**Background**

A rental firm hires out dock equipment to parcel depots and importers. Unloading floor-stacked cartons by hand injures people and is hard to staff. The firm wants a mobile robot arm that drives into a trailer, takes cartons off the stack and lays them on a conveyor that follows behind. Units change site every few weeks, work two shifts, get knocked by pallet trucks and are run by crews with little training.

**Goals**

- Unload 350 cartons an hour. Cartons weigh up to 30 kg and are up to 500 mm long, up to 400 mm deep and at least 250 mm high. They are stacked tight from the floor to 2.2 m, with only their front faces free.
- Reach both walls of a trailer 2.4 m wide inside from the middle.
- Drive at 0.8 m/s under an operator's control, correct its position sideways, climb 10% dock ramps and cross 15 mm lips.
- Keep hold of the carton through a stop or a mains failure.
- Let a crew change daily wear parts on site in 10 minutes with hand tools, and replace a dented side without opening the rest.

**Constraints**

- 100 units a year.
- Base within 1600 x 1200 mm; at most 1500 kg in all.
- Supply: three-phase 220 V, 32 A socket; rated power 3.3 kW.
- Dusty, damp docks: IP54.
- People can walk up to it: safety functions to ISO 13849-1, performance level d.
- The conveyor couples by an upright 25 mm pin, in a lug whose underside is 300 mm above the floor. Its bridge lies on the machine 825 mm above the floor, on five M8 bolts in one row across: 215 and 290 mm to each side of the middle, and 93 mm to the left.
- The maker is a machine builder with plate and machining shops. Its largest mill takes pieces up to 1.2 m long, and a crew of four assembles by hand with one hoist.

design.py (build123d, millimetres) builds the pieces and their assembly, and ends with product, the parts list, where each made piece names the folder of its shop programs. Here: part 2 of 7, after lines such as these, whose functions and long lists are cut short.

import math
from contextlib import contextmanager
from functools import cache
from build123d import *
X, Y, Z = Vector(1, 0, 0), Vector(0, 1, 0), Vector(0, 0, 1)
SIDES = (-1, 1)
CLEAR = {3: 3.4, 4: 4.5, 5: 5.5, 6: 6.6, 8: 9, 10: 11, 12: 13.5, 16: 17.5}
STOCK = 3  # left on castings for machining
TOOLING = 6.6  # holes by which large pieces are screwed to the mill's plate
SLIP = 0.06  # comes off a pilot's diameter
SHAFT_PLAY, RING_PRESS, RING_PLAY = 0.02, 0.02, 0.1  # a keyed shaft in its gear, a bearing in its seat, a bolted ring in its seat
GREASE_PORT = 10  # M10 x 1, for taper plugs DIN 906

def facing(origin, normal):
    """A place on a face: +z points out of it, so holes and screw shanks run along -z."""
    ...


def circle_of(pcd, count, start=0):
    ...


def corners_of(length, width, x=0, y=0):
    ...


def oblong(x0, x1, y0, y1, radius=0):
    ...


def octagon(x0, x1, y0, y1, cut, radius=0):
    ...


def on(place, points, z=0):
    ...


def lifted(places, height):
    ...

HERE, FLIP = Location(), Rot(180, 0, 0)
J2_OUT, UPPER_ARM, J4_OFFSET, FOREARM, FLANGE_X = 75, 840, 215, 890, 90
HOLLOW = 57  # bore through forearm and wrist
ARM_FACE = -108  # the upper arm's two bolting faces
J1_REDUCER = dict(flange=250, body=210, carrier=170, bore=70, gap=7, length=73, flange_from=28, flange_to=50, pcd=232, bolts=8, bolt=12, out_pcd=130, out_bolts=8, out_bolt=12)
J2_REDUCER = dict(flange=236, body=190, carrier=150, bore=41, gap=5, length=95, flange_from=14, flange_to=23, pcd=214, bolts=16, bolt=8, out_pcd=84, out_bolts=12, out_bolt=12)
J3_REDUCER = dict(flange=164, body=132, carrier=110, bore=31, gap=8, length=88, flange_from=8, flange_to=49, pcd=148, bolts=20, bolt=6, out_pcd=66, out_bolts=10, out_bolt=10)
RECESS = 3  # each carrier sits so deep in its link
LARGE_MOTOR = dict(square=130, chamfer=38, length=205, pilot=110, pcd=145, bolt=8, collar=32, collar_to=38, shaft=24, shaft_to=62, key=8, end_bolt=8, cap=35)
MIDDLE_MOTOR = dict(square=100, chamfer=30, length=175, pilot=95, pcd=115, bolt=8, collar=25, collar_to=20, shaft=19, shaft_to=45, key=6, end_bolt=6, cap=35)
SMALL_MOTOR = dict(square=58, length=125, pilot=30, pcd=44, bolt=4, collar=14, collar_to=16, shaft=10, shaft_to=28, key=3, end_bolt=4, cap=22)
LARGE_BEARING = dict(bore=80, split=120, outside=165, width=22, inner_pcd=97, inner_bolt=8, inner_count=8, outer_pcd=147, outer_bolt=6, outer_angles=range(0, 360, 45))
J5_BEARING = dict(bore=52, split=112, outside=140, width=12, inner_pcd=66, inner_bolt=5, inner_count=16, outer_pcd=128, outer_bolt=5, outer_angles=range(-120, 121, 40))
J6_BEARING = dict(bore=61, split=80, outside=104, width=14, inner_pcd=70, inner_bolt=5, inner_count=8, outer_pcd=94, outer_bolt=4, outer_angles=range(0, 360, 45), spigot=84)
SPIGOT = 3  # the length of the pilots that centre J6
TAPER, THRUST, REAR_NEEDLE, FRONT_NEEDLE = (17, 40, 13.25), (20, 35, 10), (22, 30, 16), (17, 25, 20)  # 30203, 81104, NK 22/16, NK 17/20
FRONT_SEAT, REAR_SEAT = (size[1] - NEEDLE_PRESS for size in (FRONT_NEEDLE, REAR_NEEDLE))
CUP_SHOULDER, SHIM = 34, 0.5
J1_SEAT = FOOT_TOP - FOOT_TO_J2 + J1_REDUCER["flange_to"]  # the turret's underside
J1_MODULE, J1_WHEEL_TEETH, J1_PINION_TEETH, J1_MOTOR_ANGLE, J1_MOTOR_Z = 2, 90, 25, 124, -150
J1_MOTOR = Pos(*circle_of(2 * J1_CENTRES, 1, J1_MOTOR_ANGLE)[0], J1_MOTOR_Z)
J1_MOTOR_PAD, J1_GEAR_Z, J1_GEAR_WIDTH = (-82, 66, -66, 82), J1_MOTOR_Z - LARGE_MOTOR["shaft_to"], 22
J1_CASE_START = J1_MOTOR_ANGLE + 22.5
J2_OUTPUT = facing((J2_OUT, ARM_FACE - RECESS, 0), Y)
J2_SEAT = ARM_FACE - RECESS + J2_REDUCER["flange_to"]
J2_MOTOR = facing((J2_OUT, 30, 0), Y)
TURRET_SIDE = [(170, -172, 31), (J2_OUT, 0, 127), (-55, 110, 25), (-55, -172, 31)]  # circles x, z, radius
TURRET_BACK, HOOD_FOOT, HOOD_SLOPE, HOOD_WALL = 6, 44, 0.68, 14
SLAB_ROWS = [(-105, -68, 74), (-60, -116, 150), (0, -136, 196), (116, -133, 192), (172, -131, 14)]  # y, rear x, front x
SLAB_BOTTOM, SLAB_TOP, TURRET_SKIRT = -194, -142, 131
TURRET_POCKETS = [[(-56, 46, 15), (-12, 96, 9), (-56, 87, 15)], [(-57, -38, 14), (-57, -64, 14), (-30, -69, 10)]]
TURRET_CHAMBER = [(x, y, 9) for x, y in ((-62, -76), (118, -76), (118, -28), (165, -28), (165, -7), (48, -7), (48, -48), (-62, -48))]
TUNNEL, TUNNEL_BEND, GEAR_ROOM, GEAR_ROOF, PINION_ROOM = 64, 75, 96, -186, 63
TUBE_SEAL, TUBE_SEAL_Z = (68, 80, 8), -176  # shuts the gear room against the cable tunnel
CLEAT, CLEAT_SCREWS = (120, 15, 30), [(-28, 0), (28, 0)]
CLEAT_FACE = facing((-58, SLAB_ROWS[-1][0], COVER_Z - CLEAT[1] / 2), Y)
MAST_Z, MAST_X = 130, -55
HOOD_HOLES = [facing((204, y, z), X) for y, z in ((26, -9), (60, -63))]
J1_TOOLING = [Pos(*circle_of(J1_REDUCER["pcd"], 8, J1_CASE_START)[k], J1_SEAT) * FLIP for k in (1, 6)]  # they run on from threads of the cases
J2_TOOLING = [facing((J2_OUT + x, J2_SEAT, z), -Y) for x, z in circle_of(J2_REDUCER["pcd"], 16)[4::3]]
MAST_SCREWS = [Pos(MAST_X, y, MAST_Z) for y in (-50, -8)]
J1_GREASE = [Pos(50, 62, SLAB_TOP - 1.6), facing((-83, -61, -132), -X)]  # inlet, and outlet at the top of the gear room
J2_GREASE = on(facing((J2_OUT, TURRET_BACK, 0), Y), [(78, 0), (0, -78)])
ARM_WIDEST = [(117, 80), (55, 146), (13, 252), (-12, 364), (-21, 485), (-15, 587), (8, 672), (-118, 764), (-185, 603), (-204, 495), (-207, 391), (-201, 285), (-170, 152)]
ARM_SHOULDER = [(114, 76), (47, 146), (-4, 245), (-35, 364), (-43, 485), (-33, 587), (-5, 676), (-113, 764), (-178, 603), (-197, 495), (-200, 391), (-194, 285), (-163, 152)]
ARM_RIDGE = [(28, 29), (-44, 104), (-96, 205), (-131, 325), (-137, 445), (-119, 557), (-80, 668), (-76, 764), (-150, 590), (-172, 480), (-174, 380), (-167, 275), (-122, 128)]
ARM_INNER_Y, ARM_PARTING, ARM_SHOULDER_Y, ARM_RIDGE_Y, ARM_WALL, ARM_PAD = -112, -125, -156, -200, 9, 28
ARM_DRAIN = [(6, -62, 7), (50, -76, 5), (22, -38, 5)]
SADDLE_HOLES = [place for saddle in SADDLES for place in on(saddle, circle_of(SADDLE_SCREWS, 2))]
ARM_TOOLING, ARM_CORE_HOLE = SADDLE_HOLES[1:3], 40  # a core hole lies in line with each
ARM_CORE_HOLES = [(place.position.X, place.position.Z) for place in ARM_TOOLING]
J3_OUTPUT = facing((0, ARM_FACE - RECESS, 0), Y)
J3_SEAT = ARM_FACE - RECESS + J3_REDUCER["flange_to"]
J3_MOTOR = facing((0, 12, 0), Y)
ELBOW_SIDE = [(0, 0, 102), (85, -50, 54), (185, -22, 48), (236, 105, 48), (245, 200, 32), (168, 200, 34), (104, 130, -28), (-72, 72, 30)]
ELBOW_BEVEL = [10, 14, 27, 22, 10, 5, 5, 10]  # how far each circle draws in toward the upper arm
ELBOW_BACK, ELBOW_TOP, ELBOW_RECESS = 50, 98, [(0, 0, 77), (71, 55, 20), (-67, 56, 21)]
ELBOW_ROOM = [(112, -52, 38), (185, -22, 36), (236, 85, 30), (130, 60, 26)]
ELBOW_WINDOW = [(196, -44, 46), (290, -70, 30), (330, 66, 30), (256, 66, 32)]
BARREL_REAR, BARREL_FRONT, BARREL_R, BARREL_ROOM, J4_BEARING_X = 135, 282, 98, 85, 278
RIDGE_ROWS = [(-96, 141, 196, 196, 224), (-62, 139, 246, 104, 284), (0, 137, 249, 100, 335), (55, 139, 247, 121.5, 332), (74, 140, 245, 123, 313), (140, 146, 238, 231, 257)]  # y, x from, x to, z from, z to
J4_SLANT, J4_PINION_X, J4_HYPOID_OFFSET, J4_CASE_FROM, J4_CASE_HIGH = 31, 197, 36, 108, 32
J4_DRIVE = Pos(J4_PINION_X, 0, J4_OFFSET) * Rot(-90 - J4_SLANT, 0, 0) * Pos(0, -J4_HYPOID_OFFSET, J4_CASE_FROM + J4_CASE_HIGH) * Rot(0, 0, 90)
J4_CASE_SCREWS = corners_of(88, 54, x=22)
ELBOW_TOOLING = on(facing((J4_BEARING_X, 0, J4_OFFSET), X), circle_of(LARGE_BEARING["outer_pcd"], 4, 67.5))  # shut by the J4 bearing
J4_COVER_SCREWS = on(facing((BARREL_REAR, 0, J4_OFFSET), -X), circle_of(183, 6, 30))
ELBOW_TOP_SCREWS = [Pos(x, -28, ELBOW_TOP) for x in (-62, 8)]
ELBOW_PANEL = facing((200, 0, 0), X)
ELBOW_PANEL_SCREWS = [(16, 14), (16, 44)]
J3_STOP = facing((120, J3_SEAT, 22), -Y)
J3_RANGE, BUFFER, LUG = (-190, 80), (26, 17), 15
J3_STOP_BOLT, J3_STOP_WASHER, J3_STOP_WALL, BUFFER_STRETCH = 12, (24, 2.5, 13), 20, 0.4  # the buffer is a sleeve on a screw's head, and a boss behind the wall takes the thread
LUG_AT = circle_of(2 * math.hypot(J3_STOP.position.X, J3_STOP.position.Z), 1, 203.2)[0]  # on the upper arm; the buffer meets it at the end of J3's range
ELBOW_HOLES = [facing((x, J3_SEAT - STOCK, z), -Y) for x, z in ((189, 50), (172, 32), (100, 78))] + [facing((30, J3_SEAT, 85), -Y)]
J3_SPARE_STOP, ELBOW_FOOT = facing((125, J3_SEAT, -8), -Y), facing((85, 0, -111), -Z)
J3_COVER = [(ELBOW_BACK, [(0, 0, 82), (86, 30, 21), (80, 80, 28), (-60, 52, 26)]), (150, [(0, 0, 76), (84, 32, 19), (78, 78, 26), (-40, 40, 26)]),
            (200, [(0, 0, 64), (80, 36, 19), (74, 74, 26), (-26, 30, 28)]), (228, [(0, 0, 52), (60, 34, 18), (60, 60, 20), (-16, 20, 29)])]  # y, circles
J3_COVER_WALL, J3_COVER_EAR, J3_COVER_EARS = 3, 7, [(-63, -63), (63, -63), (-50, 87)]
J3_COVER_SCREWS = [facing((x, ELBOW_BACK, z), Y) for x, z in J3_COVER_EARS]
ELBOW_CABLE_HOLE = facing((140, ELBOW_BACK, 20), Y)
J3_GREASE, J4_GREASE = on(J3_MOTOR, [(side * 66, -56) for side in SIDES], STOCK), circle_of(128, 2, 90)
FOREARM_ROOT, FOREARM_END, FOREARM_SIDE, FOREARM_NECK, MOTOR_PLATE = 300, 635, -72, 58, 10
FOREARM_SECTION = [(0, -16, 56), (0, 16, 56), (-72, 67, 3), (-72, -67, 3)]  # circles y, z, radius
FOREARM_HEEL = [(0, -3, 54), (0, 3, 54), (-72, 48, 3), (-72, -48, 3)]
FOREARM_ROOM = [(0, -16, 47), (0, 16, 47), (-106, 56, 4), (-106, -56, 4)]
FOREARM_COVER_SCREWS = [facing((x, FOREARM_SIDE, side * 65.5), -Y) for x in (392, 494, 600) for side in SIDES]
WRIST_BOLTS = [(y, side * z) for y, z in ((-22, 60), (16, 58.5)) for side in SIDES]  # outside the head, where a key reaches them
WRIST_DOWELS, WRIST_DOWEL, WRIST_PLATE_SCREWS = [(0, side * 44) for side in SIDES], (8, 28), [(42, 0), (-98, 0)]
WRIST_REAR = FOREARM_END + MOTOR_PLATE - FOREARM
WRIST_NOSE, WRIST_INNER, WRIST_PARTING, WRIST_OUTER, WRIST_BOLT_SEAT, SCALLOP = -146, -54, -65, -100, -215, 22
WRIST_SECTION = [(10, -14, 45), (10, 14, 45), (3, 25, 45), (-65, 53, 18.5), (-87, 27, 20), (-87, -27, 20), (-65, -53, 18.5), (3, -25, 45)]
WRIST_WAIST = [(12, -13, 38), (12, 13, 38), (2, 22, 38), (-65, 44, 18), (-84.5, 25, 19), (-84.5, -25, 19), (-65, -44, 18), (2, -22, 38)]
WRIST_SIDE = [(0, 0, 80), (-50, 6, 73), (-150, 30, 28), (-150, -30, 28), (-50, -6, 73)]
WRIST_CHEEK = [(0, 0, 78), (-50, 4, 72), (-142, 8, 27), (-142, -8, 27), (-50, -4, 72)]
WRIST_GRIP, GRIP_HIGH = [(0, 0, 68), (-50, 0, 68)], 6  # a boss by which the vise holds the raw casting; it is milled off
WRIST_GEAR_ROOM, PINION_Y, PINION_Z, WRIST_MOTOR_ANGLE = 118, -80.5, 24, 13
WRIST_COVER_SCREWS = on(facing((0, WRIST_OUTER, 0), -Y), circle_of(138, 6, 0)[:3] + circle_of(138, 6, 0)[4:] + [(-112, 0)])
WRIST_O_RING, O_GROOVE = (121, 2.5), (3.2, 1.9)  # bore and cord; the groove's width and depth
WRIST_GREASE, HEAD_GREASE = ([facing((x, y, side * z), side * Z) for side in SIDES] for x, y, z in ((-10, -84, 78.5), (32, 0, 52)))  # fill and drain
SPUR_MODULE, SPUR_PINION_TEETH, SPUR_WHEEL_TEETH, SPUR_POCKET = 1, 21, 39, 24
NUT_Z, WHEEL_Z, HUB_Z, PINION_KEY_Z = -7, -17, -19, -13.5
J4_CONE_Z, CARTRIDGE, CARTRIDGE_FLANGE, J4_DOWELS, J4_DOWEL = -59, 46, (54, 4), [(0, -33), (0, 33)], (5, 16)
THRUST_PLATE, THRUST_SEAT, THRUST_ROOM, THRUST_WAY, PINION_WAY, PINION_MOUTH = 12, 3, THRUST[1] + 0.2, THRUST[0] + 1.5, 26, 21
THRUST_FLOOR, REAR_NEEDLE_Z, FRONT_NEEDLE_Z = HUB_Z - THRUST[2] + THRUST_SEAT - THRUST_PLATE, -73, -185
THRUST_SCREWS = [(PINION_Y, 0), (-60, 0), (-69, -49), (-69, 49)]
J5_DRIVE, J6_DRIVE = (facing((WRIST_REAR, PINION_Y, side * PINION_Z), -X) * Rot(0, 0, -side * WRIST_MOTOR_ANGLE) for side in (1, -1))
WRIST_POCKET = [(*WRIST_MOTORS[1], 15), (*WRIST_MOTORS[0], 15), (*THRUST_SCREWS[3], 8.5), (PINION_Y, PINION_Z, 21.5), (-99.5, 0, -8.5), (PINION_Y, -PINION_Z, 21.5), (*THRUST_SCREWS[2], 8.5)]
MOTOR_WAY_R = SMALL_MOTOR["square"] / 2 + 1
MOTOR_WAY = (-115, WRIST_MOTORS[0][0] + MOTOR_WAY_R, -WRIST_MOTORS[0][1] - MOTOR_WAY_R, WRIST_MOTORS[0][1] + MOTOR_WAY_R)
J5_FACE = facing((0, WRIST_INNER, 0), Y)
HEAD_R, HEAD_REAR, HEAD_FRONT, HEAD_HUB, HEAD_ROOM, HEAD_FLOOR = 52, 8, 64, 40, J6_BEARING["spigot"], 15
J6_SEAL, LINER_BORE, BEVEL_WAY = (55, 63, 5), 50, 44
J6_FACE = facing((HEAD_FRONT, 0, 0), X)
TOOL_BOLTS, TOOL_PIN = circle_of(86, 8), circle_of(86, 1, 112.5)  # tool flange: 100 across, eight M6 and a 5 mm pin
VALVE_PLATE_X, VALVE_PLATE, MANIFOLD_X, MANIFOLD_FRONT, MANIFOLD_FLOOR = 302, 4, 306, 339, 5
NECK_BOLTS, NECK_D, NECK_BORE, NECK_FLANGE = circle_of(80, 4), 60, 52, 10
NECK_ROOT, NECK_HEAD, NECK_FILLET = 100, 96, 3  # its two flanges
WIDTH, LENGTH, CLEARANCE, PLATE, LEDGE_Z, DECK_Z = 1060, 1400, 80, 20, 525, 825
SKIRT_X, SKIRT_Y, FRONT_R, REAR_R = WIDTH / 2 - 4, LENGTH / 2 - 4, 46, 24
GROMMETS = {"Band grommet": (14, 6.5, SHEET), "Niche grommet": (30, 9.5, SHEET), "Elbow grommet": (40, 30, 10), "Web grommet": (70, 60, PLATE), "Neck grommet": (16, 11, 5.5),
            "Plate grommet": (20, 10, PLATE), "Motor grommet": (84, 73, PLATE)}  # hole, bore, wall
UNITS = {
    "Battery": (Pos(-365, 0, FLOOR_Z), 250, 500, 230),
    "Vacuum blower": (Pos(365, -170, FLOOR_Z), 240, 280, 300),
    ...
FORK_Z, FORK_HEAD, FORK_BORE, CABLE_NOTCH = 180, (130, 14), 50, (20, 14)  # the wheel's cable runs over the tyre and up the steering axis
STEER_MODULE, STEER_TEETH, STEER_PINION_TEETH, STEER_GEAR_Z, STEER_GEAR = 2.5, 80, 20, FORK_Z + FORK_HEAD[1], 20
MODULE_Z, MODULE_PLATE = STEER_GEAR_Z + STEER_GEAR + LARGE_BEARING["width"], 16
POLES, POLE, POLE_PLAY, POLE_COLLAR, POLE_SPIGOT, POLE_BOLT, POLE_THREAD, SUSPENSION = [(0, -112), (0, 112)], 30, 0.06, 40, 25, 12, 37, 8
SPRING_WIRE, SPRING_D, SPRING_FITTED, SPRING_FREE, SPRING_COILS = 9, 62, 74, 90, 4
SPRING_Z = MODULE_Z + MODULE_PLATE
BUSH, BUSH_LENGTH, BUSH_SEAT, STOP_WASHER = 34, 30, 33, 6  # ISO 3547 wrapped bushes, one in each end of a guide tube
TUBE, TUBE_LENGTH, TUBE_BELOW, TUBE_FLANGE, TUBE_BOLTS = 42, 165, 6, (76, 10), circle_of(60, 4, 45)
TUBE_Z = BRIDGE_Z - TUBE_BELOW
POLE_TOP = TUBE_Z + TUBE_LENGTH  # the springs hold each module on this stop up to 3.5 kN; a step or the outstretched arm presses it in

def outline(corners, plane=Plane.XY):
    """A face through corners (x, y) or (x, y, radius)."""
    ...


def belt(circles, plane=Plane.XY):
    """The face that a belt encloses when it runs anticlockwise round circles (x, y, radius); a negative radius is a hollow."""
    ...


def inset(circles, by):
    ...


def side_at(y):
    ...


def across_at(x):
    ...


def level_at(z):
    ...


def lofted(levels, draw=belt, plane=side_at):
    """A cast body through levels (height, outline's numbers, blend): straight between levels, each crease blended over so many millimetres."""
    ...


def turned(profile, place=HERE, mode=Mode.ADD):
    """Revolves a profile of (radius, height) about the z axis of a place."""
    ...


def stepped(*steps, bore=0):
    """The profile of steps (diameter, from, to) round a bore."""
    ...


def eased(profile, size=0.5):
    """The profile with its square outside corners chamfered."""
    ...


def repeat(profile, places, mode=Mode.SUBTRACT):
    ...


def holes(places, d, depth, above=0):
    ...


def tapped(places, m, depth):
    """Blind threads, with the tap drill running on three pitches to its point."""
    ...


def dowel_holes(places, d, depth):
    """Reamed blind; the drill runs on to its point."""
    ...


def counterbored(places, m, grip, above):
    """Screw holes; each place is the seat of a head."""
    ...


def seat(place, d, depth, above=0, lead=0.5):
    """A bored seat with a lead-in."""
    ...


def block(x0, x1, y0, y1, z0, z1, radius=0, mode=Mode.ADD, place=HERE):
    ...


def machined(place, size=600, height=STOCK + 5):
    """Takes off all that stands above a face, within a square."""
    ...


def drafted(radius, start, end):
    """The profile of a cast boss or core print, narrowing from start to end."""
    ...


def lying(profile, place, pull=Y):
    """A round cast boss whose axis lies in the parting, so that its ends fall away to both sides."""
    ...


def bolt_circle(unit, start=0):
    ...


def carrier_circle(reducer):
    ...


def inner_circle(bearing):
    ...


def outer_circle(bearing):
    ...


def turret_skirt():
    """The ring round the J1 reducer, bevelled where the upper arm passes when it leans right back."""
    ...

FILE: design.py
@cache
def turret_body():
    face = J2_SEAT - STOCK
    slab = lambda y, rear, front: (y, oblong(rear, front, SLAB_BOTTOM + abs(y) * 0.026, SLAB_TOP - abs(y) * 0.026, 12), 14 if y else 0)
    inside = [(201 - HOOD_WALL - 28, SLAB_TOP + 22, 28), (J2_OUT, 0, 127 - HOOD_WALL), (-200, 84, 28), (-200, SLAB_TOP + 22, 28)]
    boss = lambda half: oblong(J2_OUT - half, J2_OUT + half, -half, half, 14)
    notch = [(174, -130, 11), (174, -104, 11), (136, -132, 9)]
    with BuildPart() as body:
        add(lofted([(face, inset(TURRET_SIDE, 14), 0), (face, inset(TURRET_SIDE, [8, 7, 3, 3]), 3), (-54, inset(TURRET_SIDE, [6.5, 6, 2, 2]), 5),
                    (-42, inset(TURRET_SIDE, 1), 5), (0, TURRET_SIDE, 0), (122, inset(TURRET_SIDE, 3), 8), (122, inset(TURRET_SIDE, 20), 0)]))
        add(lofted([(TURRET_BACK, inset(inside, 3), 0), (140, inside, 0)]), mode=Mode.SUBTRACT)
        slope = [(HOOD_FOOT + 160 * HOOD_SLOPE, -160), (200, -160), (200, 150), (TURRET_BACK, 150), (TURRET_BACK, (HOOD_FOOT - TURRET_BACK) / HOOD_SLOPE, 30)]
        extrude(outline(slope, across_at(-250)), 500, dir=X, mode=Mode.SUBTRACT)
        add(lofted([slab(*row) for row in SLAB_ROWS], outline))
        add(lofted([(2, boss(63), 0), (J2_MOTOR.position.Y + STOCK, boss(62), 0)], outline))
        add(turret_skirt())
        add(lofted([(z, [(0, 50, 60), (*tuple(J1_MOTOR.position)[:2], 41), (-66, 50, 48)], 0) for z in (J1_GEAR_Z - 22, SLAB_BOTTOM + 12)], plane=lambda z: Plane((0, 0, z), X, (0, -0.03, 1))))
        add(lofted([(face - 1, notch, 0), (-40, inset(notch, 3), 3), (-40, inset(notch, 8), 0)]), mode=Mode.SUBTRACT)
    return body.part


@cache
def turret_cores():
    """The room for the J2 reducer with two pockets beside it, and the J1 gear room with the cable tunnel that leaves it to the rear."""
    r, floor = J2_REDUCER["body"] / 2 - STOCK, J2_REDUCER["length"] + 3
    with BuildPart() as shoulder:
        add(lofted([(1, oblong(-74, 34, -82, 106, 12), 0), (52, oblong(-72, 32, -80, 104, 12), 0)], outline))
        add(turret_body(), mode=Mode.SUBTRACT)
        for pocket in TURRET_POCKETS:
            add(lofted([(-70, inset(pocket, 6), 0), (-70, inset(pocket, 2), 3), (TURRET_BACK + 1, pocket, 0)]))
        turned([(0, -10), (r - 1.5, -10), (r, 22), (r - 2, floor, 4), (52, floor), (50, 175), (0, 175)], J2_OUTPUT)
    with BuildPart() as waist:
        turned([(0, J1_SEAT - 42), (101, J1_SEAT - 38), (101, J1_SEAT + 20), (GEAR_ROOM, J1_SEAT + 21), (GEAR_ROOM, GEAR_ROOF, 3), (0, GEAR_ROOF + 3)])
        extrude(outline(TURRET_CHAMBER, level_at(GEAR_ROOF - 1)), 63, dir=Z)
        turned([(0, -LARGE_MOTOR["shaft_to"] - 9), (PINION_ROOM / 2, -LARGE_MOTOR["shaft_to"] - 9, 3), (PINION_ROOM / 2, -14), (0, -14)], J1_MOTOR)
        with BuildSketch(level_at(GEAR_ROOF)):
            Circle(TUNNEL / 2)
        revolve(axis=Axis((-TUNNEL_BEND, 0, GEAR_ROOF), -Y), revolution_arc=90)
        turned([(0, 0), (TUNNEL / 2, 0), (TUNNEL / 2, 74), (0, 76)], facing((-TUNNEL_BEND, 0, GEAR_ROOF + TUNNEL_BEND), -X))
    return shoulder.part, waist.part


def make_turret():
    underside, shoulder = Pos(0, 0, J1_SEAT) * FLIP, facing((J2_OUT, J2_SEAT, 0), -Y)
    with BuildPart() as turret:
        add(turret_body())
        add(turret_cores(), mode=Mode.SUBTRACT)
        machined(underside, 280, 10)
        seat(underside, J1_REDUCER["body"], J1_REDUCER["length"] - J1_REDUCER["flange_to"] + 2)
        tapped([p * FLIP for p in on(Pos(0, 0, J1_SEAT), bolt_circle(J1_REDUCER, J1_CASE_START))], J1_REDUCER["bolt"], 22)
        seat(Pos(0, 0, GEAR_ROOF + 1) * FLIP, TUBE_SEAL[1], TUBE_SEAL_Z - GEAR_ROOF - 1, 3, 1.5)
        tapped(on(CLEAT_FACE, CLEAT_SCREWS), 6, 12)
        block(*J1_MOTOR_PAD, 0, 12, 11, Mode.SUBTRACT, J1_MOTOR)
        seat(J1_MOTOR, LARGE_MOTOR["pilot"], 8)
        holes([J1_MOTOR], PINION_ROOM - 4, 16)
        tapped(on(J1_MOTOR, bolt_circle(LARGE_MOTOR)), LARGE_MOTOR["bolt"], 14)
        holes([shoulder], J2_REDUCER["flange"] + 8, 0, 8)
        seat(shoulder, J2_REDUCER["body"], J2_REDUCER["length"] - J2_REDUCER["flange_to"] + 2)
        tapped(on(shoulder, bolt_circle(J2_REDUCER)), J2_REDUCER["bolt"], 18)
        machined(J2_MOTOR, 140)
        seat(J2_MOTOR, LARGE_MOTOR["pilot"], 46)
        tapped(on(J2_MOTOR, bolt_circle(LARGE_MOTOR)), LARGE_MOTOR["bolt"], 14)
        machined(Pos(0, 0, MAST_Z))
        tapped(MAST_SCREWS, 8, 16)
        holes(HOOD_HOLES, 8, 22)
        holes(J1_GREASE, GREASE_PORT, 44, 1)
        holes(J2_GREASE, GREASE_PORT, 20, 1)
        holes(J1_TOOLING + J2_TOOLING, TOOLING, 102)
    return turret.part


def arm_outline(numbers, plane):
    """Two round ends, joined by the hollow front edge and the bowed rear edge."""
    (low, high), edge = numbers[0], numbers[1:]
    rim = lambda z, r, angles: [(r * math.cos(math.radians(a)), z + r * math.sin(math.radians(a))) for a in angles]
    shoulder, elbow = Edge.make_three_point_arc(*rim(0, low, (203, 300, 33))), Edge.make_three_point_arc(*rim(UPPER_ARM, high, (-31, 60, 151)))
    front, rear = (Edge.make_spline([a @ 1, *points, b @ 0], [a % 1, b % 0]) for a, points, b in ((shoulder, edge[:6], elbow), (elbow, edge[6:], shoulder)))
    return plane * Face(Wire([shoulder, front, elbow, rear]))


def arm_inset(numbers, by):
    return [(numbers[0][0] - by, numbers[0][1] - by), *((x + 1.08 * (by if k > 5 else -by), z) for k, (x, z) in enumerate(numbers[1:]))]


ARM_ENDS = [(facing((0, ARM_FACE, 0), Y), J2_REDUCER, 113), (facing((0, ARM_FACE, UPPER_ARM), Y), J3_REDUCER, 76)]


@cache
def upper_arm_body():
    with BuildPart() as body:
        add(lofted([(ARM_RIDGE_Y, arm_inset(ARM_RIDGE, 14), 0), (ARM_RIDGE_Y, ARM_RIDGE, 7), (ARM_SHOULDER_Y, ARM_SHOULDER, 9), (ARM_PARTING, ARM_WIDEST, 0),
                    (ARM_INNER_Y, arm_inset(ARM_WIDEST, 0.6), 3), (ARM_INNER_Y, arm_inset(ARM_WIDEST, 10), 0)], arm_outline))
        for place, _, radius in ARM_ENDS:
            turned(drafted(radius - 2, -8, STOCK), place)
        repeat(drafted(15, -36, 0), SADDLE_HOLES, Mode.ADD)
        lug = [(LUG_AT[0], UPPER_ARM + LUG_AT[1], LUG), (-96, UPPER_ARM - 20, 10)]
        add(lofted([(ARM_PARTING - 14, inset(lug, 5), 0), (ARM_PARTING, inset(lug, -1.2), 0), (J3_SEAT - BUFFER[1], lug, 0), (J3_SEAT - 7, inset(lug, 0.3), 0)]))
    return body.part


@cache
def upper_arm_core():
    inner, ridge = ARM_INNER_Y - ARM_WALL, ARM_RIDGE_Y + ARM_WALL
    with BuildPart() as core:
        add(lofted([(ridge, arm_inset(ARM_RIDGE, 12), 0), (ridge, arm_inset(ARM_RIDGE, 4), 4), (ARM_SHOULDER_Y + 4, arm_inset(ARM_SHOULDER, ARM_WALL), 8),
                    (inner, arm_inset(ARM_WIDEST, ARM_WALL), 4), (inner, arm_inset(ARM_WIDEST, ARM_WALL + 10), 0)], arm_outline))
        for place, reducer, radius in ARM_ENDS:  # each bolting boss runs out into the side walls as a cone
            turned([(0, 0), (radius - 1, 0), (radius - 1, inner - ARM_FACE - 2), (reducer["out_pcd"] / 2 + 20, -ARM_PAD - 8, 12), (0, -ARM_PAD - 8)], place, Mode.SUBTRACT)
        repeat(drafted(14, 0, -30), SADDLE_HOLES)
        repeat(drafted(ARM_CORE_HOLE / 2 - 2, -20, 28), [facing((x, ARM_INNER_Y, z), Y) for x, z in ARM_CORE_HOLES], Mode.ADD)
        turned(drafted(20, -25, 25), facing((0, ARM_RIDGE_Y, UPPER_ARM), -Y))
        add(lofted([(ARM_RIDGE_Y - 15, ARM_DRAIN, 0), (ARM_SHOULDER_Y + 4, inset(ARM_DRAIN, -2), 0)]))
    return core.part


def make_upper_arm():
    with BuildPart() as arm:
        add(upper_arm_body())
        add(upper_arm_core(), mode=Mode.SUBTRACT)
        for place, reducer, radius in ARM_ENDS:
            holes([place], 2 * radius, 0, STOCK + 5)
            seat(place, reducer["carrier"], RECESS)
            tapped(on(place, carrier_circle(reducer), -RECESS), reducer["out_bolt"], 23)
        holes([facing((x, ARM_INNER_Y, z), Y) for x, z in ARM_CORE_HOLES], ARM_CORE_HOLE, ARM_WALL + 2, 2)
        tapped(SADDLE_HOLES, 8, 14)
        holes(ARM_TOOLING, TOOLING, 48)
    return arm.part


BARREL = facing((0, 0, J4_OFFSET), X)


@cache
def elbow_body():
    face = J3_SEAT - STOCK
    ridge = lambda y, *sizes: (y, oblong(*sizes, 9), 8 if y in (55, 74) else 0)
    with BuildPart() as body:
        add(lofted([(face, inset(ELBOW_SIDE, [d + 8 for d in ELBOW_BEVEL]), 0), (face, inset(ELBOW_SIDE, ELBOW_BEVEL), 4), (-42, inset(ELBOW_SIDE, 1.2), 6), (0, ELBOW_SIDE, 0),
                    (ELBOW_BACK, inset(ELBOW_SIDE, 1.5), 10), (ELBOW_BACK, inset(ELBOW_SIDE, 24), 0)]))
        lying([(0, BARREL_REAR - STOCK - 2), (BARREL_R, BARREL_REAR - STOCK - 2), (BARREL_R, 200, 30), (87.5, BARREL_FRONT + STOCK + 2), (0, BARREL_FRONT + STOCK + 2)], BARREL)
        add(lofted([ridge(*row) for row in RIDGE_ROWS], outline))
        lying([(0, -16), (22, -16), (18, 0), (0, 0)], ELBOW_FOOT)
        add(lofted([(J3_MOTOR.position.Y + STOCK, inset(ELBOW_RECESS, 6), 0), (J3_MOTOR.position.Y + STOCK, ELBOW_RECESS, 3), (ELBOW_BACK + 1, inset(ELBOW_RECESS, -1.5), 0)]), mode=Mode.SUBTRACT)
    return body.part


@cache
def elbow_cores():
    """The J3 reducer's room, the J4 gear room, and the cable room with its window."""
    r, floor = J3_REDUCER["body"] / 2 - STOCK, J3_REDUCER["length"] - 8
    with BuildPart() as reducer:
        turned([(0, 20), (r - 1, 20), (r, 47), (r - 1, floor, 3), (43, floor), (45, 111), (43, 155), (0, 155)], J3_OUTPUT)
        add(lofted([(-34, inset(ELBOW_RECESS, 7), 0), (-34, inset(ELBOW_RECESS, 1), 3), (-13, ELBOW_RECESS, 3), (-13, inset(ELBOW_RECESS, 7), 0)]))
    with BuildPart() as gears:
        turned([(0, 92), (BARREL_ROOM - 2, 95), (BARREL_ROOM - 2, 150), (BARREL_ROOM, 154), (BARREL_ROOM, 228, 4), (63, 246, 6), (63, 318), (0, 320)], BARREL)
        turned([(0, 156), (24, 156, 6), (24, 226, 6), (0, 226)], facing((0, 78, J4_OFFSET + 25), X))
    with BuildPart() as cables:
        add(lofted([(-52, inset(ELBOW_ROOM, 24), 0), (-52, inset(ELBOW_ROOM, 14), 4), (-36, inset(ELBOW_ROOM, 1), 5), (0, ELBOW_ROOM, 0), (40, inset(ELBOW_ROOM, 1.2), 6), (40, inset(ELBOW_ROOM, 16), 0)]))
        add(lofted([(-46, inset(ELBOW_WINDOW, 28), 0), (-46, inset(ELBOW_WINDOW, 1.4), 12), (0, ELBOW_WINDOW, 0), (31, inset(ELBOW_WINDOW, 1), 12), (31, inset(ELBOW_WINDOW, 28), 0)]))
        add(lofted([(8, oblong(182, ELBOW_PANEL.position.X, 4, 54, 4), 0), (42, oblong(180, ELBOW_PANEL.position.X, 2, 56, 4), 0)], outline), mode=Mode.SUBTRACT)
        boss = [(p.position.X, p.position.Z, 14) for p in (J3_SPARE_STOP, J3_STOP)]
        add(lofted([(-53, inset(boss, -2), 0), (J3_SEAT + J3_STOP_WALL, boss, 2), (J3_SEAT + J3_STOP_WALL, inset(boss, 5), 0)]), mode=Mode.SUBTRACT)
    return reducer.part, gears.part, cables.part


def make_elbow():
    shoulder, front, rear = facing((0, J3_SEAT, 0), -Y), BARREL * Pos(0, 0, BARREL_FRONT), facing((BARREL_REAR, 0, J4_OFFSET), -X)
    case = J4_DRIVE * Pos(0, 0, -J4_CASE_HIGH)
    with BuildPart() as elbow:
        add(elbow_body())
        add(elbow_cores(), mode=Mode.SUBTRACT)
        extrude(belt([(0, 0, 96), *((p.position.X, p.position.Z, 18) for p in (J3_SPARE_STOP, J3_STOP))], side_at(J3_SEAT)), 8, dir=-Y, mode=Mode.SUBTRACT)
        seat(shoulder, J3_REDUCER["body"], J3_REDUCER["length"] - J3_REDUCER["flange_to"] + 2)
        tapped(on(shoulder, bolt_circle(J3_REDUCER)), J3_REDUCER["bolt"], 15)
        holes([J3_STOP, J3_SPARE_STOP], J3_STOP_BOLT, J3_STOP_WALL + 1)
        tapped(ELBOW_HOLES, 5, 7)
        tapped([ELBOW_FOOT], 6, 10)
        block(-53, 53, -53, 53, 0, 6, 10, Mode.SUBTRACT, J3_MOTOR)
        seat(J3_MOTOR, MIDDLE_MOTOR["pilot"], 50)
        tapped(on(J3_MOTOR, bolt_circle(MIDDLE_MOTOR)), MIDDLE_MOTOR["bolt"], 18)
        tapped(J3_COVER_SCREWS, 5, 12)
        holes(J3_GREASE, GREASE_PORT, 31, 1)
        holes([ELBOW_CABLE_HOLE], GROMMETS["Elbow grommet"][0], 14, 2)
        holes([front], 190, 0, 10)
        seat(front, LARGE_BEARING["outside"] + RING_PLAY, BARREL_FRONT - J4_BEARING_X)
        tapped(on(front, outer_circle(LARGE_BEARING), J4_BEARING_X - BARREL_FRONT), LARGE_BEARING["outer_bolt"], 15)
        holes(ELBOW_TOOLING, TOOLING, 46)
        tapped(on(ELBOW_PANEL, ELBOW_PANEL_SCREWS), 4, 9)
        holes([rear], 2 * BARREL_R + 2, 0, 10)
        seat(rear, 2 * BARREL_ROOM + 1, 6)
        tapped(J4_COVER_SCREWS, 5, 12)
        block(-70, 84, -60, 60, 0, 10, 10, Mode.SUBTRACT, case)
        seat(case, CARTRIDGE, 48)
        tapped(on(case, J4_CASE_SCREWS), 6, 15)
        block(-110, 70, -70, 60, ELBOW_TOP, ELBOW_TOP + 8, mode=Mode.SUBTRACT)
        tapped(ELBOW_TOP_SCREWS, 8, 14)
    return elbow.part


def wedge(start, end, parting=0):
    """What gives the two ends of a casting their draft."""
    return outline([(start, parting), (start + 3.5, parting - 130), (end - 3.5, parting - 130), (end, parting), (end - 3.5, parting + 130), (start + 3.5, parting + 130)], level_at(-150))


@cache
def forearm_body():
    with BuildPart() as body:
        add(lofted([(316, FOREARM_HEEL, 0), (338, FOREARM_SECTION, 8), (FOREARM_END + 8, FOREARM_SECTION, 0)], plane=across_at))
        extrude(wedge(316.5, FOREARM_END + STOCK + 2), 300, dir=Z, mode=Mode.INTERSECT)
        lying([(0, FOREARM_ROOT - STOCK - 1), (FOREARM_NECK, FOREARM_ROOT - STOCK - 1), (FOREARM_NECK, 314), (52, 330), (0, 330)], facing((0, 0, 0), X))
    return body.part


@cache
def forearm_core():
    with BuildPart() as core:
        add(lofted([(330, FOREARM_ROOM, 0), (620, FOREARM_ROOM, 0)], plane=across_at))
        extrude(wedge(338, 613), 300, dir=Z, mode=Mode.INTERSECT)
        turned([(0, 264), (HOLLOW / 2 - STOCK, 265), (HOLLOW / 2 - STOCK, 670), (0, 671)], facing((0, 0, 0), X))
    return core.part


def make_forearm():
    root, end = facing((FOREARM_ROOT, 0, 0), -X), facing((FOREARM_END, 0, 0), X)
    with BuildPart() as forearm:
        add(forearm_body())
        add(forearm_core(), mode=Mode.SUBTRACT)
        machined(facing((FOREARM_END, FOREARM_SIDE, 0), -Y), 800)
        tapped(FOREARM_COVER_SCREWS, 4, 9)
        machined(root)
        seat(root, LARGE_BEARING["bore"], 5)
        holes([root], HOLLOW, 42)
        tapped(on(root, inner_circle(LARGE_BEARING)), LARGE_BEARING["inner_bolt"], 16)
        machined(end)
        holes([end], HOLLOW, 26)
        block(*MOTOR_WAY, -26, 0, MOTOR_WAY_R, Mode.SUBTRACT, end)
        tapped(on(end, WRIST_BOLTS), 10, 22)
        dowel_holes(on(end, WRIST_DOWELS), WRIST_DOWEL[0], 10)
    return forearm.part


@cache
def wrist_body():
    inner, outer = WRIST_INNER + STOCK, WRIST_OUTER - 7
    with BuildPart() as body:
        add(lofted([(WRIST_REAR - 8, WRIST_SECTION, 0), (WRIST_REAR + 26, WRIST_SECTION, 18), (-168, WRIST_WAIST, 12), (WRIST_NOSE + 8, WRIST_WAIST, 0)], plane=across_at))
        extrude(wedge(WRIST_REAR - STOCK - 2, WRIST_NOSE, WRIST_PARTING), 300, dir=Z, mode=Mode.INTERSECT)
        add(lofted([(outer, WRIST_CHEEK, 0), (WRIST_PARTING, WRIST_SIDE, 0), (inner, inset(WRIST_SIDE, 0.6), 0)]))
        add(lofted([(outer - GRIP_HIGH, inset(WRIST_GRIP, 0.2), 0), (outer + 1, WRIST_GRIP, 0)]))
    return body.part


@cache
def wrist_core():
    """The gear room, the ways of both pinions and the cable way, between prints that drop to the parting."""
    r, way = WRIST_GEAR_ROOM / 2 - STOCK, HOLLOW / 2 - STOCK
    drop = lambda x0, x1, half, *levels: lofted([(y, oblong(x0 + by, x1 - by, by - half, half - by, 5), 0) for y in levels for by in [0.03 * abs(y - WRIST_PARTING)]], outline)
    with BuildPart() as core:
        add([drop(WRIST_REAR - 38, WRIST_REAR + 5, 37, -98, WRIST_PARTING, 30), drop(WRIST_NOSE - 10, WRIST_NOSE + 30, 31, WRIST_PARTING, 30)])
        add(wrist_body(), mode=Mode.SUBTRACT)
        turned([(0, -65), (r - 2.5, -65), (r, 0), (r - 1.6, 42), (0, 42)], facing((0, WRIST_PARTING, 0), Y))
        turned(stepped((2 * way, WRIST_REAR - 20, WRIST_NOSE + 15)), facing((0, 0, 0), X))
        extrude(belt([(-10, 0, 22), (-30, 0, 22)], across_at(WRIST_REAR + 48)), 38, dir=X)
        repeat(stepped((PINION_MOUTH - 2, WRIST_REAR + 36, 20)), [J5_DRIVE, J6_DRIVE], Mode.ADD)
    return core.part

def make_wrist():
    rear, ahead = facing((WRIST_REAR, 0, 0), -X), facing((WRIST_BOLT_SEAT, 0, 0), X)
    behind = lambda points, depth=0: [facing((WRIST_REAR + depth, y, z), -X) for y, z in points]
    floor = FRONT_NEEDLE_Z - 0.6  # the reamer stops short of the drilled floor
    seats = stepped((PINION_MOUTH, WRIST_REAR + 30, floor), (FRONT_NEEDLE[1] - 0.3, floor, FRONT_NEEDLE_Z), (FRONT_SEAT, FRONT_NEEDLE_Z, FRONT_NEEDLE_Z + FRONT_NEEDLE[2] + 1), (PINION_WAY, FRONT_NEEDLE_Z + FRONT_NEEDLE[2] + 1, REAR_NEEDLE_Z),
                    (REAR_SEAT, REAR_NEEDLE_Z, REAR_NEEDLE_Z + REAR_NEEDLE[2] + 1), (THRUST_ROOM, REAR_NEEDLE_Z + REAR_NEEDLE[2] + 1, 0))
    with BuildPart() as wrist:
        add(wrist_body())
        add(wrist_core(), mode=Mode.SUBTRACT)
        machined(rear)
        holes([rear], HOLLOW, WRIST_NOSE - WRIST_REAR + 1)
        extrude(belt(WRIST_POCKET, across_at(WRIST_REAR)), -THRUST_FLOOR, dir=X, mode=Mode.SUBTRACT)
        repeat(seats, [J5_DRIVE, J6_DRIVE])
        tapped(behind(THRUST_SCREWS, -THRUST_FLOOR), 6, 14)
        tapped(behind(WRIST_PLATE_SCREWS), 5, 12)
        dowel_holes(behind(WRIST_DOWELS), WRIST_DOWEL[0], 10)
        repeat(stepped((CLEAR[10], WRIST_REAR - WRIST_BOLT_SEAT, 0), (SCALLOP, 0, WRIST_NOSE - WRIST_BOLT_SEAT + 1)), on(ahead, WRIST_BOLTS))
        block(-100, 100, -100, 100, 0, 8, mode=Mode.SUBTRACT, place=J5_FACE)
        seat(J5_FACE, J5_BEARING["outside"] + RING_PLAY, J5_BEARING["width"])
        holes([J5_FACE], WRIST_GEAR_ROOM, 60)
        tapped(on(J5_FACE, outer_circle(J5_BEARING), -J5_BEARING["width"]), J5_BEARING["outer_bolt"], 11)
        block(-126, 100, -100, 100, 0, 8 + GRIP_HIGH, mode=Mode.SUBTRACT, place=facing((0, WRIST_OUTER, 0), -Y))
        tapped(WRIST_COVER_SCREWS, 4, 8)
        holes(WRIST_GREASE, GREASE_PORT, 24, 2)
    return wrist.part


@cache
def head_body():
    with BuildPart() as body:
        lying([(0, HEAD_REAR - 2), (HEAD_R - 4, HEAD_REAR - 2), (HEAD_R, HEAD_REAR + 3), (HEAD_R, HEAD_FRONT + STOCK + 0.5), (0, HEAD_FRONT + STOCK + 0.5)], facing((0, 0, 0), X), Z)
        lying([(0, -STOCK), (HEAD_HUB, -STOCK), (HEAD_HUB, 25), (0, 25)], J5_FACE, Z)
    return body.part


@cache
def head_core():
    small, large = HOLLOW / 2 - STOCK, HEAD_ROOM / 2 - STOCK
    with BuildPart() as core:
        lying([(0, -22), (small, -22), (small, 18), (large, 20), (large, 96), (0, 96)], facing((0, 0, 0), X), Z)
    return core.part


def make_head():
    """The J6 housing, behind the hand."""
    hub = J5_FACE * FLIP
    with BuildPart() as head:
        add(head_body())
        add(head_core(), mode=Mode.SUBTRACT)
        machined(J6_FACE)
        seat(J6_FACE, HEAD_ROOM, HEAD_FRONT - HEAD_FLOOR)
        seat(facing((HEAD_FLOOR, 0, 0), X), *J6_SEAL[1:])
        holes([J6_FACE], HOLLOW, HEAD_FRONT - HEAD_REAR + 3)
        tapped(on(J6_FACE, outer_circle(J6_BEARING)), J6_BEARING["outer_bolt"], 9)
        machined(hub)
        seat(hub, J5_BEARING["bore"], 8)
        holes([hub], BEVEL_WAY, 20.5)
        holes(HEAD_GREASE, GREASE_PORT, 12, 1)
        tapped(on(hub, inner_circle(J5_BEARING)), J5_BEARING["inner_bolt"], 8.3)
    return head.part


# ================================================================ arm covers
def make_forearm_cover():
    section = lambda y, z, flat, rim=FOREARM_SIDE: [(rim, -z, 0), (rim, z, 0), (FOREARM_SIDE - 5, z - 0.5, 3), (y, flat, 12), (y, -flat, 12), (FOREARM_SIDE - 5, 0.5 - z, 3)]
    with BuildPart() as cover:
        add(lofted([(322, section(-94, 54, 20), 0), (338, section(-107, 69.5, 29), 6), (FOREARM_END - 0.5, section(-107, 69.5, 29), 0)], outline, across_at))
        add(lofted([(326, section(-92, 46, 19, -70), 0), (341, section(-103.5, 60, 28, -70), 6), (FOREARM_END, section(-103.5, 60, 28, -70), 0)], outline, across_at), mode=Mode.SUBTRACT)
        counterbored(lifted(FOREARM_COVER_SCREWS, 3), 4, 3, 20)
    return cover.part


@cache
def wrist_cover_body():
    rim, crown = [(0, 0, 77), (-50, 0, 71)], [(14, 0, 52), (0, 0, 46)]
    with BuildPart() as body:
        add(lofted([(-122, inset(crown, 14), 0), (-122, crown, 5), (WRIST_OUTER - 6, inset(rim, 0.3), 3), (WRIST_OUTER + STOCK, rim, 0)]))
    return body.part


@cache
def wrist_cover_core():
    with BuildPart() as core:
        turned([(0, 13), (40, 13, 6), (56, 3, 3), (57, -STOCK - 1), (45, -STOCK - 2), (44, -STOCK - 20), (0, -STOCK - 20)], facing((0, WRIST_OUTER, 0), -Y))
    return core.part


def make_wrist_cover():
    face = facing((0, WRIST_OUTER, 0), Y)
    with BuildPart() as cover:
        add(wrist_cover_body())
        add(wrist_cover_core(), mode=Mode.SUBTRACT)
        machined(face)
        repeat(stepped((WRIST_O_RING[0] + 2 * O_GROOVE[0], -O_GROOVE[1], 0), bore=WRIST_O_RING[0]), [face])
        counterbored(lifted(WRIST_COVER_SCREWS, 4), 4, 4, 20)
    return cover.part


def j3_cover_dome(by=0):
    """The cover's outside, or a face so far within it."""
    (rim, mouth), *walls, (top, crown) = J3_COVER
    return lofted([(rim, inset(mouth, by), 0), *((y, inset(circles, by), 20) for y, circles in walls), (top - by, inset(crown, by), 8), (top - by, inset(crown, 14), 0)])


def make_j3_motor_cover():
    """A drafted shell, screwed down by three ears. Notches in its rim pass the leads and the cooling air."""
    def notch(at, way, wide, high, radius):
        half, lean, rim = wide / 2, 0.05 * high, ELBOW_BACK - 1
        corners = [(-half - lean, rim), (half + lean, rim), (half, ELBOW_BACK + high, radius), (-half, ELBOW_BACK + high, radius)]
        extrude(outline(corners, Plane(at, x_dir=Y.cross(way), z_dir=way)), 38, dir=-way, mode=Mode.SUBTRACT)

    with BuildPart() as cover:
        add(j3_cover_dome())
        extrude([belt([(x, z, J3_COVER_EAR), (0.8 * x, 0.8 * z, 2 * J3_COVER_EAR)], side_at(ELBOW_BACK)) for x, z in J3_COVER_EARS], J3_COVER_WALL, dir=Y)
        add(j3_cover_dome(J3_COVER_WALL), mode=Mode.SUBTRACT)
        holes(lifted(J3_COVER_SCREWS, J3_COVER_WALL), CLEAR[5], J3_COVER_WALL)
        notch((120, 0, 36), X, 56, 50, 10)
        notch((-105, 0, 62), -X, 10, 11, 4)
        notch((0, 0, -100), -Z, 70, 14, 6)
    return cover.part


J4_CASE_OUTLINE = octagon(-34, 78, -40, 40, 12, 4)
J4_CABLE_HOLE = facing((58, 43.5, 146), Y)
J4_HOOD_SCREWS = [facing((22, side * 43.5, MOTOR_PLATE / 2), side * Y) for side in SIDES]


def make_j4_motor_cover():
    section = lambda by: octagon(-45 + by, 89 - by, -43.5 + by, 43.5 - by, 20 - 0.6 * by, 4)
    with BuildPart() as cover:
        add(lofted([(0, section(0), 0), (146, section(0), 3), (163, section(12), 3), (163, section(20), 0)], outline, level_at))
        add(lofted([(-1, section(3.3), 0), (145, section(3.3), 0), (160, section(13.5), 0)], outline, level_at), mode=Mode.SUBTRACT)
        for side in SIDES:
            for x, start in ((-14, 12), (38, 60)):
                block(x, x + 6, side * 42, side * 45, start, 150, mode=Mode.SUBTRACT)
        holes(J4_HOOD_SCREWS, CLEAR[4], 4)
        holes([J4_CABLE_HOLE], 14, 10, 2)
    return cover.part


# ================================================================ gears and turned pieces
def gear_outline(module, teeth, backlash):
    """Involute teeth of 20 degrees as a hob leaves them, one tooth on +x."""
    pressure, r = math.radians(20), module * teeth / 2
    half = math.pi * module / 4 - backlash / 2
    round_r, sunk = 0.3 * module, 0.95 * module  # the rounding of the hob's tip, and its centre below the pitch line
    aside = half + sunk * math.tan(pressure) + round_r / math.cos(pressure)
    flank = []
    for k in range(5):
        lean = math.radians(70) * (k / 4) ** 0.8
        roll = sunk * math.tan(lean)
        x, y = r - sunk - round_r * math.cos(lean), -roll - round_r * math.sin(lean)
        flank.append((math.hypot(x, y), math.atan2(y, x) + (aside + roll) / r))
    involute = lambda a: math.tan(a) - a
    start = flank[-1][0]
    for f in (0.2, 0.45, 0.72, 1):
        radius = start + (r + module - start) * f
        flank.append((radius, half / r + involute(pressure) - involute(math.acos(r * math.cos(pressure) / radius))))
    polar = lambda radius, a: (radius * math.cos(a), radius * math.sin(a))
    edges, step = [], math.tau / teeth
    for k in range(teeth):
        rising, falling = [polar(radius, k * step - a) for radius, a in flank], [polar(radius, k * step + a) for radius, a in flank[::-1]]
        edges += [Edge.make_spline(rising), Edge.make_three_point_arc(rising[-1], polar(r + module, k * step), falling[0]), Edge.make_spline(falling),
                  Edge.make_three_point_arc(falling[-1], polar(flank[0][0], (k + 0.5) * step), polar(flank[0][0], (k + 1) * step - flank[0][1]))]
    return Face(Wire(edges))


def key_height(width):
    return 0.4 * width


def keyway(bore, width, length):
    """DIN 6885, on +x."""
    block(0, bore / 2 + key_height(width) + 0.2, -width / 2, width / 2, -1, length + 1, mode=Mode.SUBTRACT)


def key(shaft, width, start, end):
    block(0, shaft / 2 + key_height(width), -width / 2 + 0.01, width / 2 - 0.01, start, end)


def backlash(module):
    return 0.08 * module


def toothed(module, teeth, start, end):
    extrude(level_at(start) * gear_outline(module, teeth, backlash(module)), end - start, dir=Z)


J1_PINION = (J1_MODULE, J1_PINION_TEETH, J1_GEAR_WIDTH + 2, LARGE_MOTOR["shaft"], LARGE_MOTOR["key"])
SPUR_PINION = (SPUR_MODULE, SPUR_PINION_TEETH, 12, SMALL_MOTOR["shaft"], SMALL_MOTOR["key"])
STEER_PINION = (STEER_MODULE, STEER_PINION_TEETH, STEER_GEAR, 20, 6)
SPUR_WHEEL = (SPUR_MODULE, SPUR_WHEEL_TEETH, NUT_Z - WHEEL_Z, TAPER[0], 5)


def plain_gear(module, teeth, width, bore, key_width):
    with BuildPart() as gear:
        toothed(module, teeth, 0, width)
        turned([(0, 0), (bore / 2 + 0.5, 0), (bore / 2, 0.5), (bore / 2, width - 0.5), (bore / 2 + 0.5, width), (0, width)], mode=Mode.SUBTRACT)
        keyway(bore, key_width, width)
    return gear.part


def make_j1_pinion():
    return plain_gear(*J1_PINION)


def make_spur_pinion():
    return plain_gear(*SPUR_PINION)


def make_steering_pinion():
    return plain_gear(*STEER_PINION)


def make_spur_wheel():
    module, teeth, width, bore, key_width = SPUR_WHEEL
    hub = WHEEL_Z - HUB_Z
    with BuildPart() as gear:
        toothed(module, teeth, 0, width)
        turned(stepped((32, -hub, 0)))
        holes([Pos(0, 0, width)], bore, width + hub)
        block(0, bore / 2 + key_height(key_width) + 0.2, -key_width / 2, key_width / 2, -hub, width, mode=Mode.SUBTRACT)
    return gear.part


J1_WHEEL_BORE, J1_WHEEL_WEB, J1_WHEEL_BOLTS = 76, 12, circle_of(92, 6)


def make_j1_wheel():
    with BuildPart() as gear:
        toothed(J1_MODULE, J1_WHEEL_TEETH, 0, J1_GEAR_WIDTH)
        turned([(0, 0), (J1_WHEEL_BORE / 2 + 0.5, 0), (J1_WHEEL_BORE / 2, 0.5), (J1_WHEEL_BORE / 2, J1_WHEEL_WEB), (76, J1_WHEEL_WEB, 2), (76, J1_GEAR_WIDTH), (0, J1_GEAR_WIDTH)], mode=Mode.SUBTRACT)
        holes(on(Pos(0, 0, J1_WHEEL_WEB), J1_WHEEL_BOLTS), CLEAR[6], J1_WHEEL_WEB)
    return gear.part


def make_steering_gear():
    with BuildPart() as gear:
        toothed(STEER_MODULE, STEER_TEETH, 0, STEER_GEAR - 1)
        turned(stepped((116, STEER_GEAR - 1, STEER_GEAR)))
        r = LARGE_BEARING["bore"] / 2
        turned([(0, 0), (r + 0.5, 0), (r, 0.5), (r, STEER_GEAR - 0.5), (r + 0.5, STEER_GEAR), (0, STEER_GEAR)], mode=Mode.SUBTRACT)
        holes(on(Pos(0, 0, STEER_GEAR), inner_circle(LARGE_BEARING)), CLEAR[LARGE_BEARING["inner_bolt"]], STEER_GEAR)
    return gear.part


def fork_head(stock=0):
    """As turned: stock is left on the gear's seat and on the spigot until the carrier is welded on."""
    (d, thick), r = FORK_HEAD, FORK_BORE / 2
    return turning([(r + 2, 0), *stepped((d, 0, thick + stock), (LARGE_BEARING["bore"] - SLIP + 2 * stock, thick + stock, thick + STEER_GEAR + 4), bore=FORK_BORE)[1:], (r, 2)])


def make_fork_head():
    """Its spigot centres the steering gear and the bearing."""
    with BuildPart() as head:
        add(fork_head())
        holes(on(Pos(0, 0, FORK_HEAD[1]), inner_circle(LARGE_BEARING)), LARGE_BEARING["inner_bolt"], FORK_HEAD[1])
    return head.part


def turning(profile):
    with BuildPart() as piece:
        turned(profile)
    return piece.part


def cup_seats(low, high, cones):
    """The bore for two tapered roller bearings, back to back, from the top down; cones are the heights of their back faces."""
    r, upper, lower = (TAPER[1] - RING_PRESS) / 2, max(cones) - TAPER[2], min(cones) + TAPER[2]
    return [(r, high), (r, upper), (CUP_SHOULDER / 2, upper), (CUP_SHOULDER / 2, lower), (r, lower), (r, low)]


def make_j4_cartridge():
    """Carries the J4 pinion, and centres the gear case on the elbow; its flange lies between the two."""
    body, (flange, thick), low, high = CARTRIDGE - SHAFT_PLAY, CARTRIDGE_FLANGE, J4_CONE_Z + 2, HUB_Z - 2
    outside = stepped((body, low, -J4_CASE_HIGH), (flange, -J4_CASE_HIGH, thick - J4_CASE_HIGH), (body, thick - J4_CASE_HIGH, high))[1:-1]
    return turning(eased(outside + cup_seats(low, high, (HUB_Z, J4_CONE_Z)), 0.4))


J4_RING_X, J4_RING_WEB, J4_RING_BACK, J4_TAIL = 206.5, 214, 222, 65


def make_j4_spindle():
    pilot = LARGE_BEARING["bore"] - SLIP
    with BuildPart() as spindle:
        turned(eased(stepped((J4_TAIL, BARREL_REAR - 12, J4_RING_WEB), (pilot, J4_RING_WEB, J4_RING_BACK), (112, J4_RING_BACK, J4_BEARING_X), (pilot, J4_BEARING_X, FOREARM_ROOT + 4), bore=HOLLOW)))
        holes(on(Pos(0, 0, J4_BEARING_X), inner_circle(LARGE_BEARING)), CLEAR[8], J4_BEARING_X - J4_RING_BACK)
    return spindle.part


J4_COVER, J4_SEAL = 6, (J4_TAIL, 80, 8)


def make_j4_cover():
    pilot = BARREL_ROOM + 0.5 - SLIP / 2
    with BuildPart() as cover:
        turned(eased([(35, -4), (pilot, -4), (pilot, 0), (BARREL_R - 1, 0), (BARREL_R - 1, J4_COVER), (J4_SEAL[1] / 2, J4_COVER), (J4_SEAL[1] / 2, J4_COVER - J4_SEAL[2]), (35, J4_COVER - J4_SEAL[2])]))
        holes(on(Pos(0, 0, J4_COVER), circle_of(183, 6, 30)), CLEAR[5], J4_COVER)
        holes(on(Pos(0, 0, J4_COVER), J4_GREASE), GREASE_PORT, J4_COVER + 4)
    return cover.part


CROSS_CONES, J5_RING_PILOT = (10.5, -19), 48  # along the J5 axis, from the wrist's inner face


def make_j5_hub():
    """Centres the head, the J5 bearing and its ring gear, and carries the J6 cross shaft in two tapered roller bearings."""
    outside = stepped((J5_RING_PILOT - SHAFT_PLAY, -17, -J5_BEARING["width"]), (J5_BEARING["bore"] - SHAFT_PLAY, -J5_BEARING["width"], 8))[1:-1]
    return turning(eased(outside + cup_seats(-17, 8, CROSS_CONES), 0.4))


def make_tool_flange():
    back, top = J6_BEARING["width"], FLANGE_X - HEAD_FRONT
    with BuildPart() as flange:
        turned(eased(stepped((J6_BEARING["bore"] - SHAFT_PLAY, back - SPIGOT, back), (78, back, back + 1), (100, back + 1, top), bore=HOLLOW), 0.4))
        counterbored(on(Pos(0, 0, top - 5.5), inner_circle(J6_BEARING)), 5, 7, 6)
        holes(on(Pos(0, 0, top), TOOL_BOLTS), 6, 11)
        holes(on(Pos(0, 0, top), TOOL_PIN), 5, 11)
    return flange.part


def make_wrist_liner():
    """Bonded into the bevel wheel. Its tail runs in the J6 seal, so that the grease stays in the head and off hose and cable."""
    r, tail, bore = (HOLLOW - SLIP) / 2, J6_SEAL[0] / 2, LINER_BORE / 2
    rear, step, front = HEAD_REAR - HEAD_FRONT - 2, HEAD_FLOOR - HEAD_FRONT + 2, FLANGE_X - HEAD_FRONT - SPIGOT - 0.5
    return turning([(bore + 0.8, rear), (tail - 0.8, rear), (tail, rear + 2), (tail, step), (r, step + 1), (r, front - 0.5), (r - 0.5, front), (bore + 1, front), (bore, front - 1), (bore, rear + 0.8)])


NECK_LENGTH = VALVE_PLATE_X - FLANGE_X
NECK_CABLE_HOLE = Rot(0, 0, -45) * facing((NECK_D / 2, 0, NECK_LENGTH - NECK_FLANGE - 14), X)


def neck_profile(*steps):
    return eased(stepped((HOLLOW - SLIP, -SPIGOT, 0), *steps, bore=NECK_BORE))


def make_neck_tube():
    """One piece with its flanges, since every carton bends it. Its root fits the arm's tool flange."""
    waist_end = NECK_LENGTH - NECK_FLANGE
    root, head = Pos(0, 0, NECK_FLANGE), Pos(0, 0, waist_end)
    with BuildPart() as neck:
        turned(neck_profile((NECK_ROOT, 0, NECK_FLANGE), (NECK_D, NECK_FLANGE, waist_end), (NECK_HEAD, waist_end, NECK_LENGTH)))
        fillet(neck.edges().filter_by(GeomType.CIRCLE).filter_by(lambda edge: math.isclose(edge.radius, NECK_D / 2)), NECK_FILLET)
        holes(on(root, TOOL_BOLTS), CLEAR[6], NECK_FLANGE)
        holes(on(root, TOOL_PIN), 5.1, NECK_FLANGE)
        holes(on(head * FLIP, NECK_BOLTS), CLEAR[8], NECK_FLANGE)
        holes([NECK_CABLE_HOLE], GROMMETS["Neck grommet"][0], 8)
    return neck.part


POLE_R = (POLE - POLE_PLAY) / 2
POLE_STEM = [(POLE_R, TUBE_Z - SUSPENSION - SPRING_Z, 2), (POLE_R, POLE_TOP - SPRING_Z - 3), (POLE_R - 1, POLE_TOP - SPRING_Z)]  # from the collar's fillet to the lead-in


def pole_blank(stock=0):
    lower = eased(stepped((POLE_SPIGOT - SLIP, 1 - MODULE_PLATE, 0), (POLE_COLLAR, 0, POLE_STEM[0][1])))[:-1]
    with BuildPart() as pole:
        turned([*lower, *((r + stock, *rest) for r, *rest in POLE_STEM), (0, POLE_STEM[-1][1])])
        tapped([Pos(0, 0, POLE_STEM[-1][1]), Pos(0, 0, 1 - MODULE_PLATE) * FLIP], POLE_BOLT, POLE_THREAD)
    return pole.part


def make_guide_pole():
    """Ground where it runs in its two bushes; its collar meets the guide tube at the end of the travel."""
    return pole_blank()


def make_guide_tube():
    """Holds two bushes far apart, so that a push at the tyre doesn't lock the pole in them; its lower end centres the spring."""
    seat_z, (flange, thick) = TUBE_BELOW + PLATE, TUBE_FLANGE
    with BuildPart() as tube:
        turned(eased(stepped((TUBE - SLIP, 0, seat_z), (flange, seat_z, seat_z + thick), (TUBE, seat_z + thick, TUBE_LENGTH), bore=POLE + 2)))
        for end in (FLIP, Pos(0, 0, TUBE_LENGTH)):
            seat(end, BUSH, BUSH_SEAT)
        holes(on(Pos(0, 0, seat_z + thick), TUBE_BOLTS), CLEAR[8], thick)
    return tube.part


def make_stop_washer():
    return turning(eased(stepped((TUBE, 0, STOP_WASHER), bore=CLEAR[POLE_BOLT]), 0.4))


def make_spring():
    return turning(stepped((SPRING_D, 0, SPRING_FITTED), bore=SPRING_D - 2 * SPRING_WIRE))


# ================================================================ plates and sheet
def strip(points, t, plane=Plane.XY):
    """The section of a folded sheet along its middle line; points are (x, y) or (x, y, inside radius)."""
    sides = {1: [], -1: []}
    for k, point in enumerate(points):
        at = Vector(*point[:2])
        arrive = (at - Vector(*points[k - 1][:2])).normalized() if k else None
        leave = (Vector(*points[k + 1][:2]) - at).normalized() if k < len(points) - 1 else arrive
        arrive = leave if arrive is None else arrive
        mitre = Z.cross(arrive + leave) / (1 + arrive.dot(leave))
        for side, corners in sides.items():
            radius = (point[2] if len(point) > 2 else t) + t * (arrive.cross(leave).Z * side < 0) if 0 < k < len(points) - 1 else 0
            corners.append((*tuple(at + mitre * (side * t / 2))[:2], radius))
    return outline(sides[-1] + sides[1][::-1], plane)


def flat(corners, t, windows=(), bores=(), plane=Plane.XY):
    """A cut plate: its outline, its windows, and round holes as (points, diameter)."""
    with BuildPart() as plate:
        with BuildSketch(plane):
            add(corners if isinstance(corners, Face) else outline(corners))
            if windows:
                add([outline(window) for window in windows], mode=Mode.SUBTRACT)
            for points, d in bores:
                with Locations(*points):
                    Circle(d / 2, mode=Mode.SUBTRACT)
        extrude(amount=t)
    return plate.part


def cut_through(windows, place, depth):
    extrude([place * outline(window, level_at(1)) for window in windows], depth + 1, dir=-Plane(place).z_dir, mode=Mode.SUBTRACT)


def plan(places):
    return [(p.position.X, p.position.Y) for p in places]


def unit_holes(name):
    place, width, length, _ = UNITS[name]
    return on(place, corners_of(width - 40, length + 24), 3)


def footprint(inside):
    x, y = WIDTH / 2 - inside, LENGTH / 2 - inside
    return [(-x, -y, FRONT_R + 4 - inside), (x, -y, FRONT_R + 4 - inside), (x, y, REAR_R + 4 - inside), (-x, y, REAR_R + 4 - inside)]
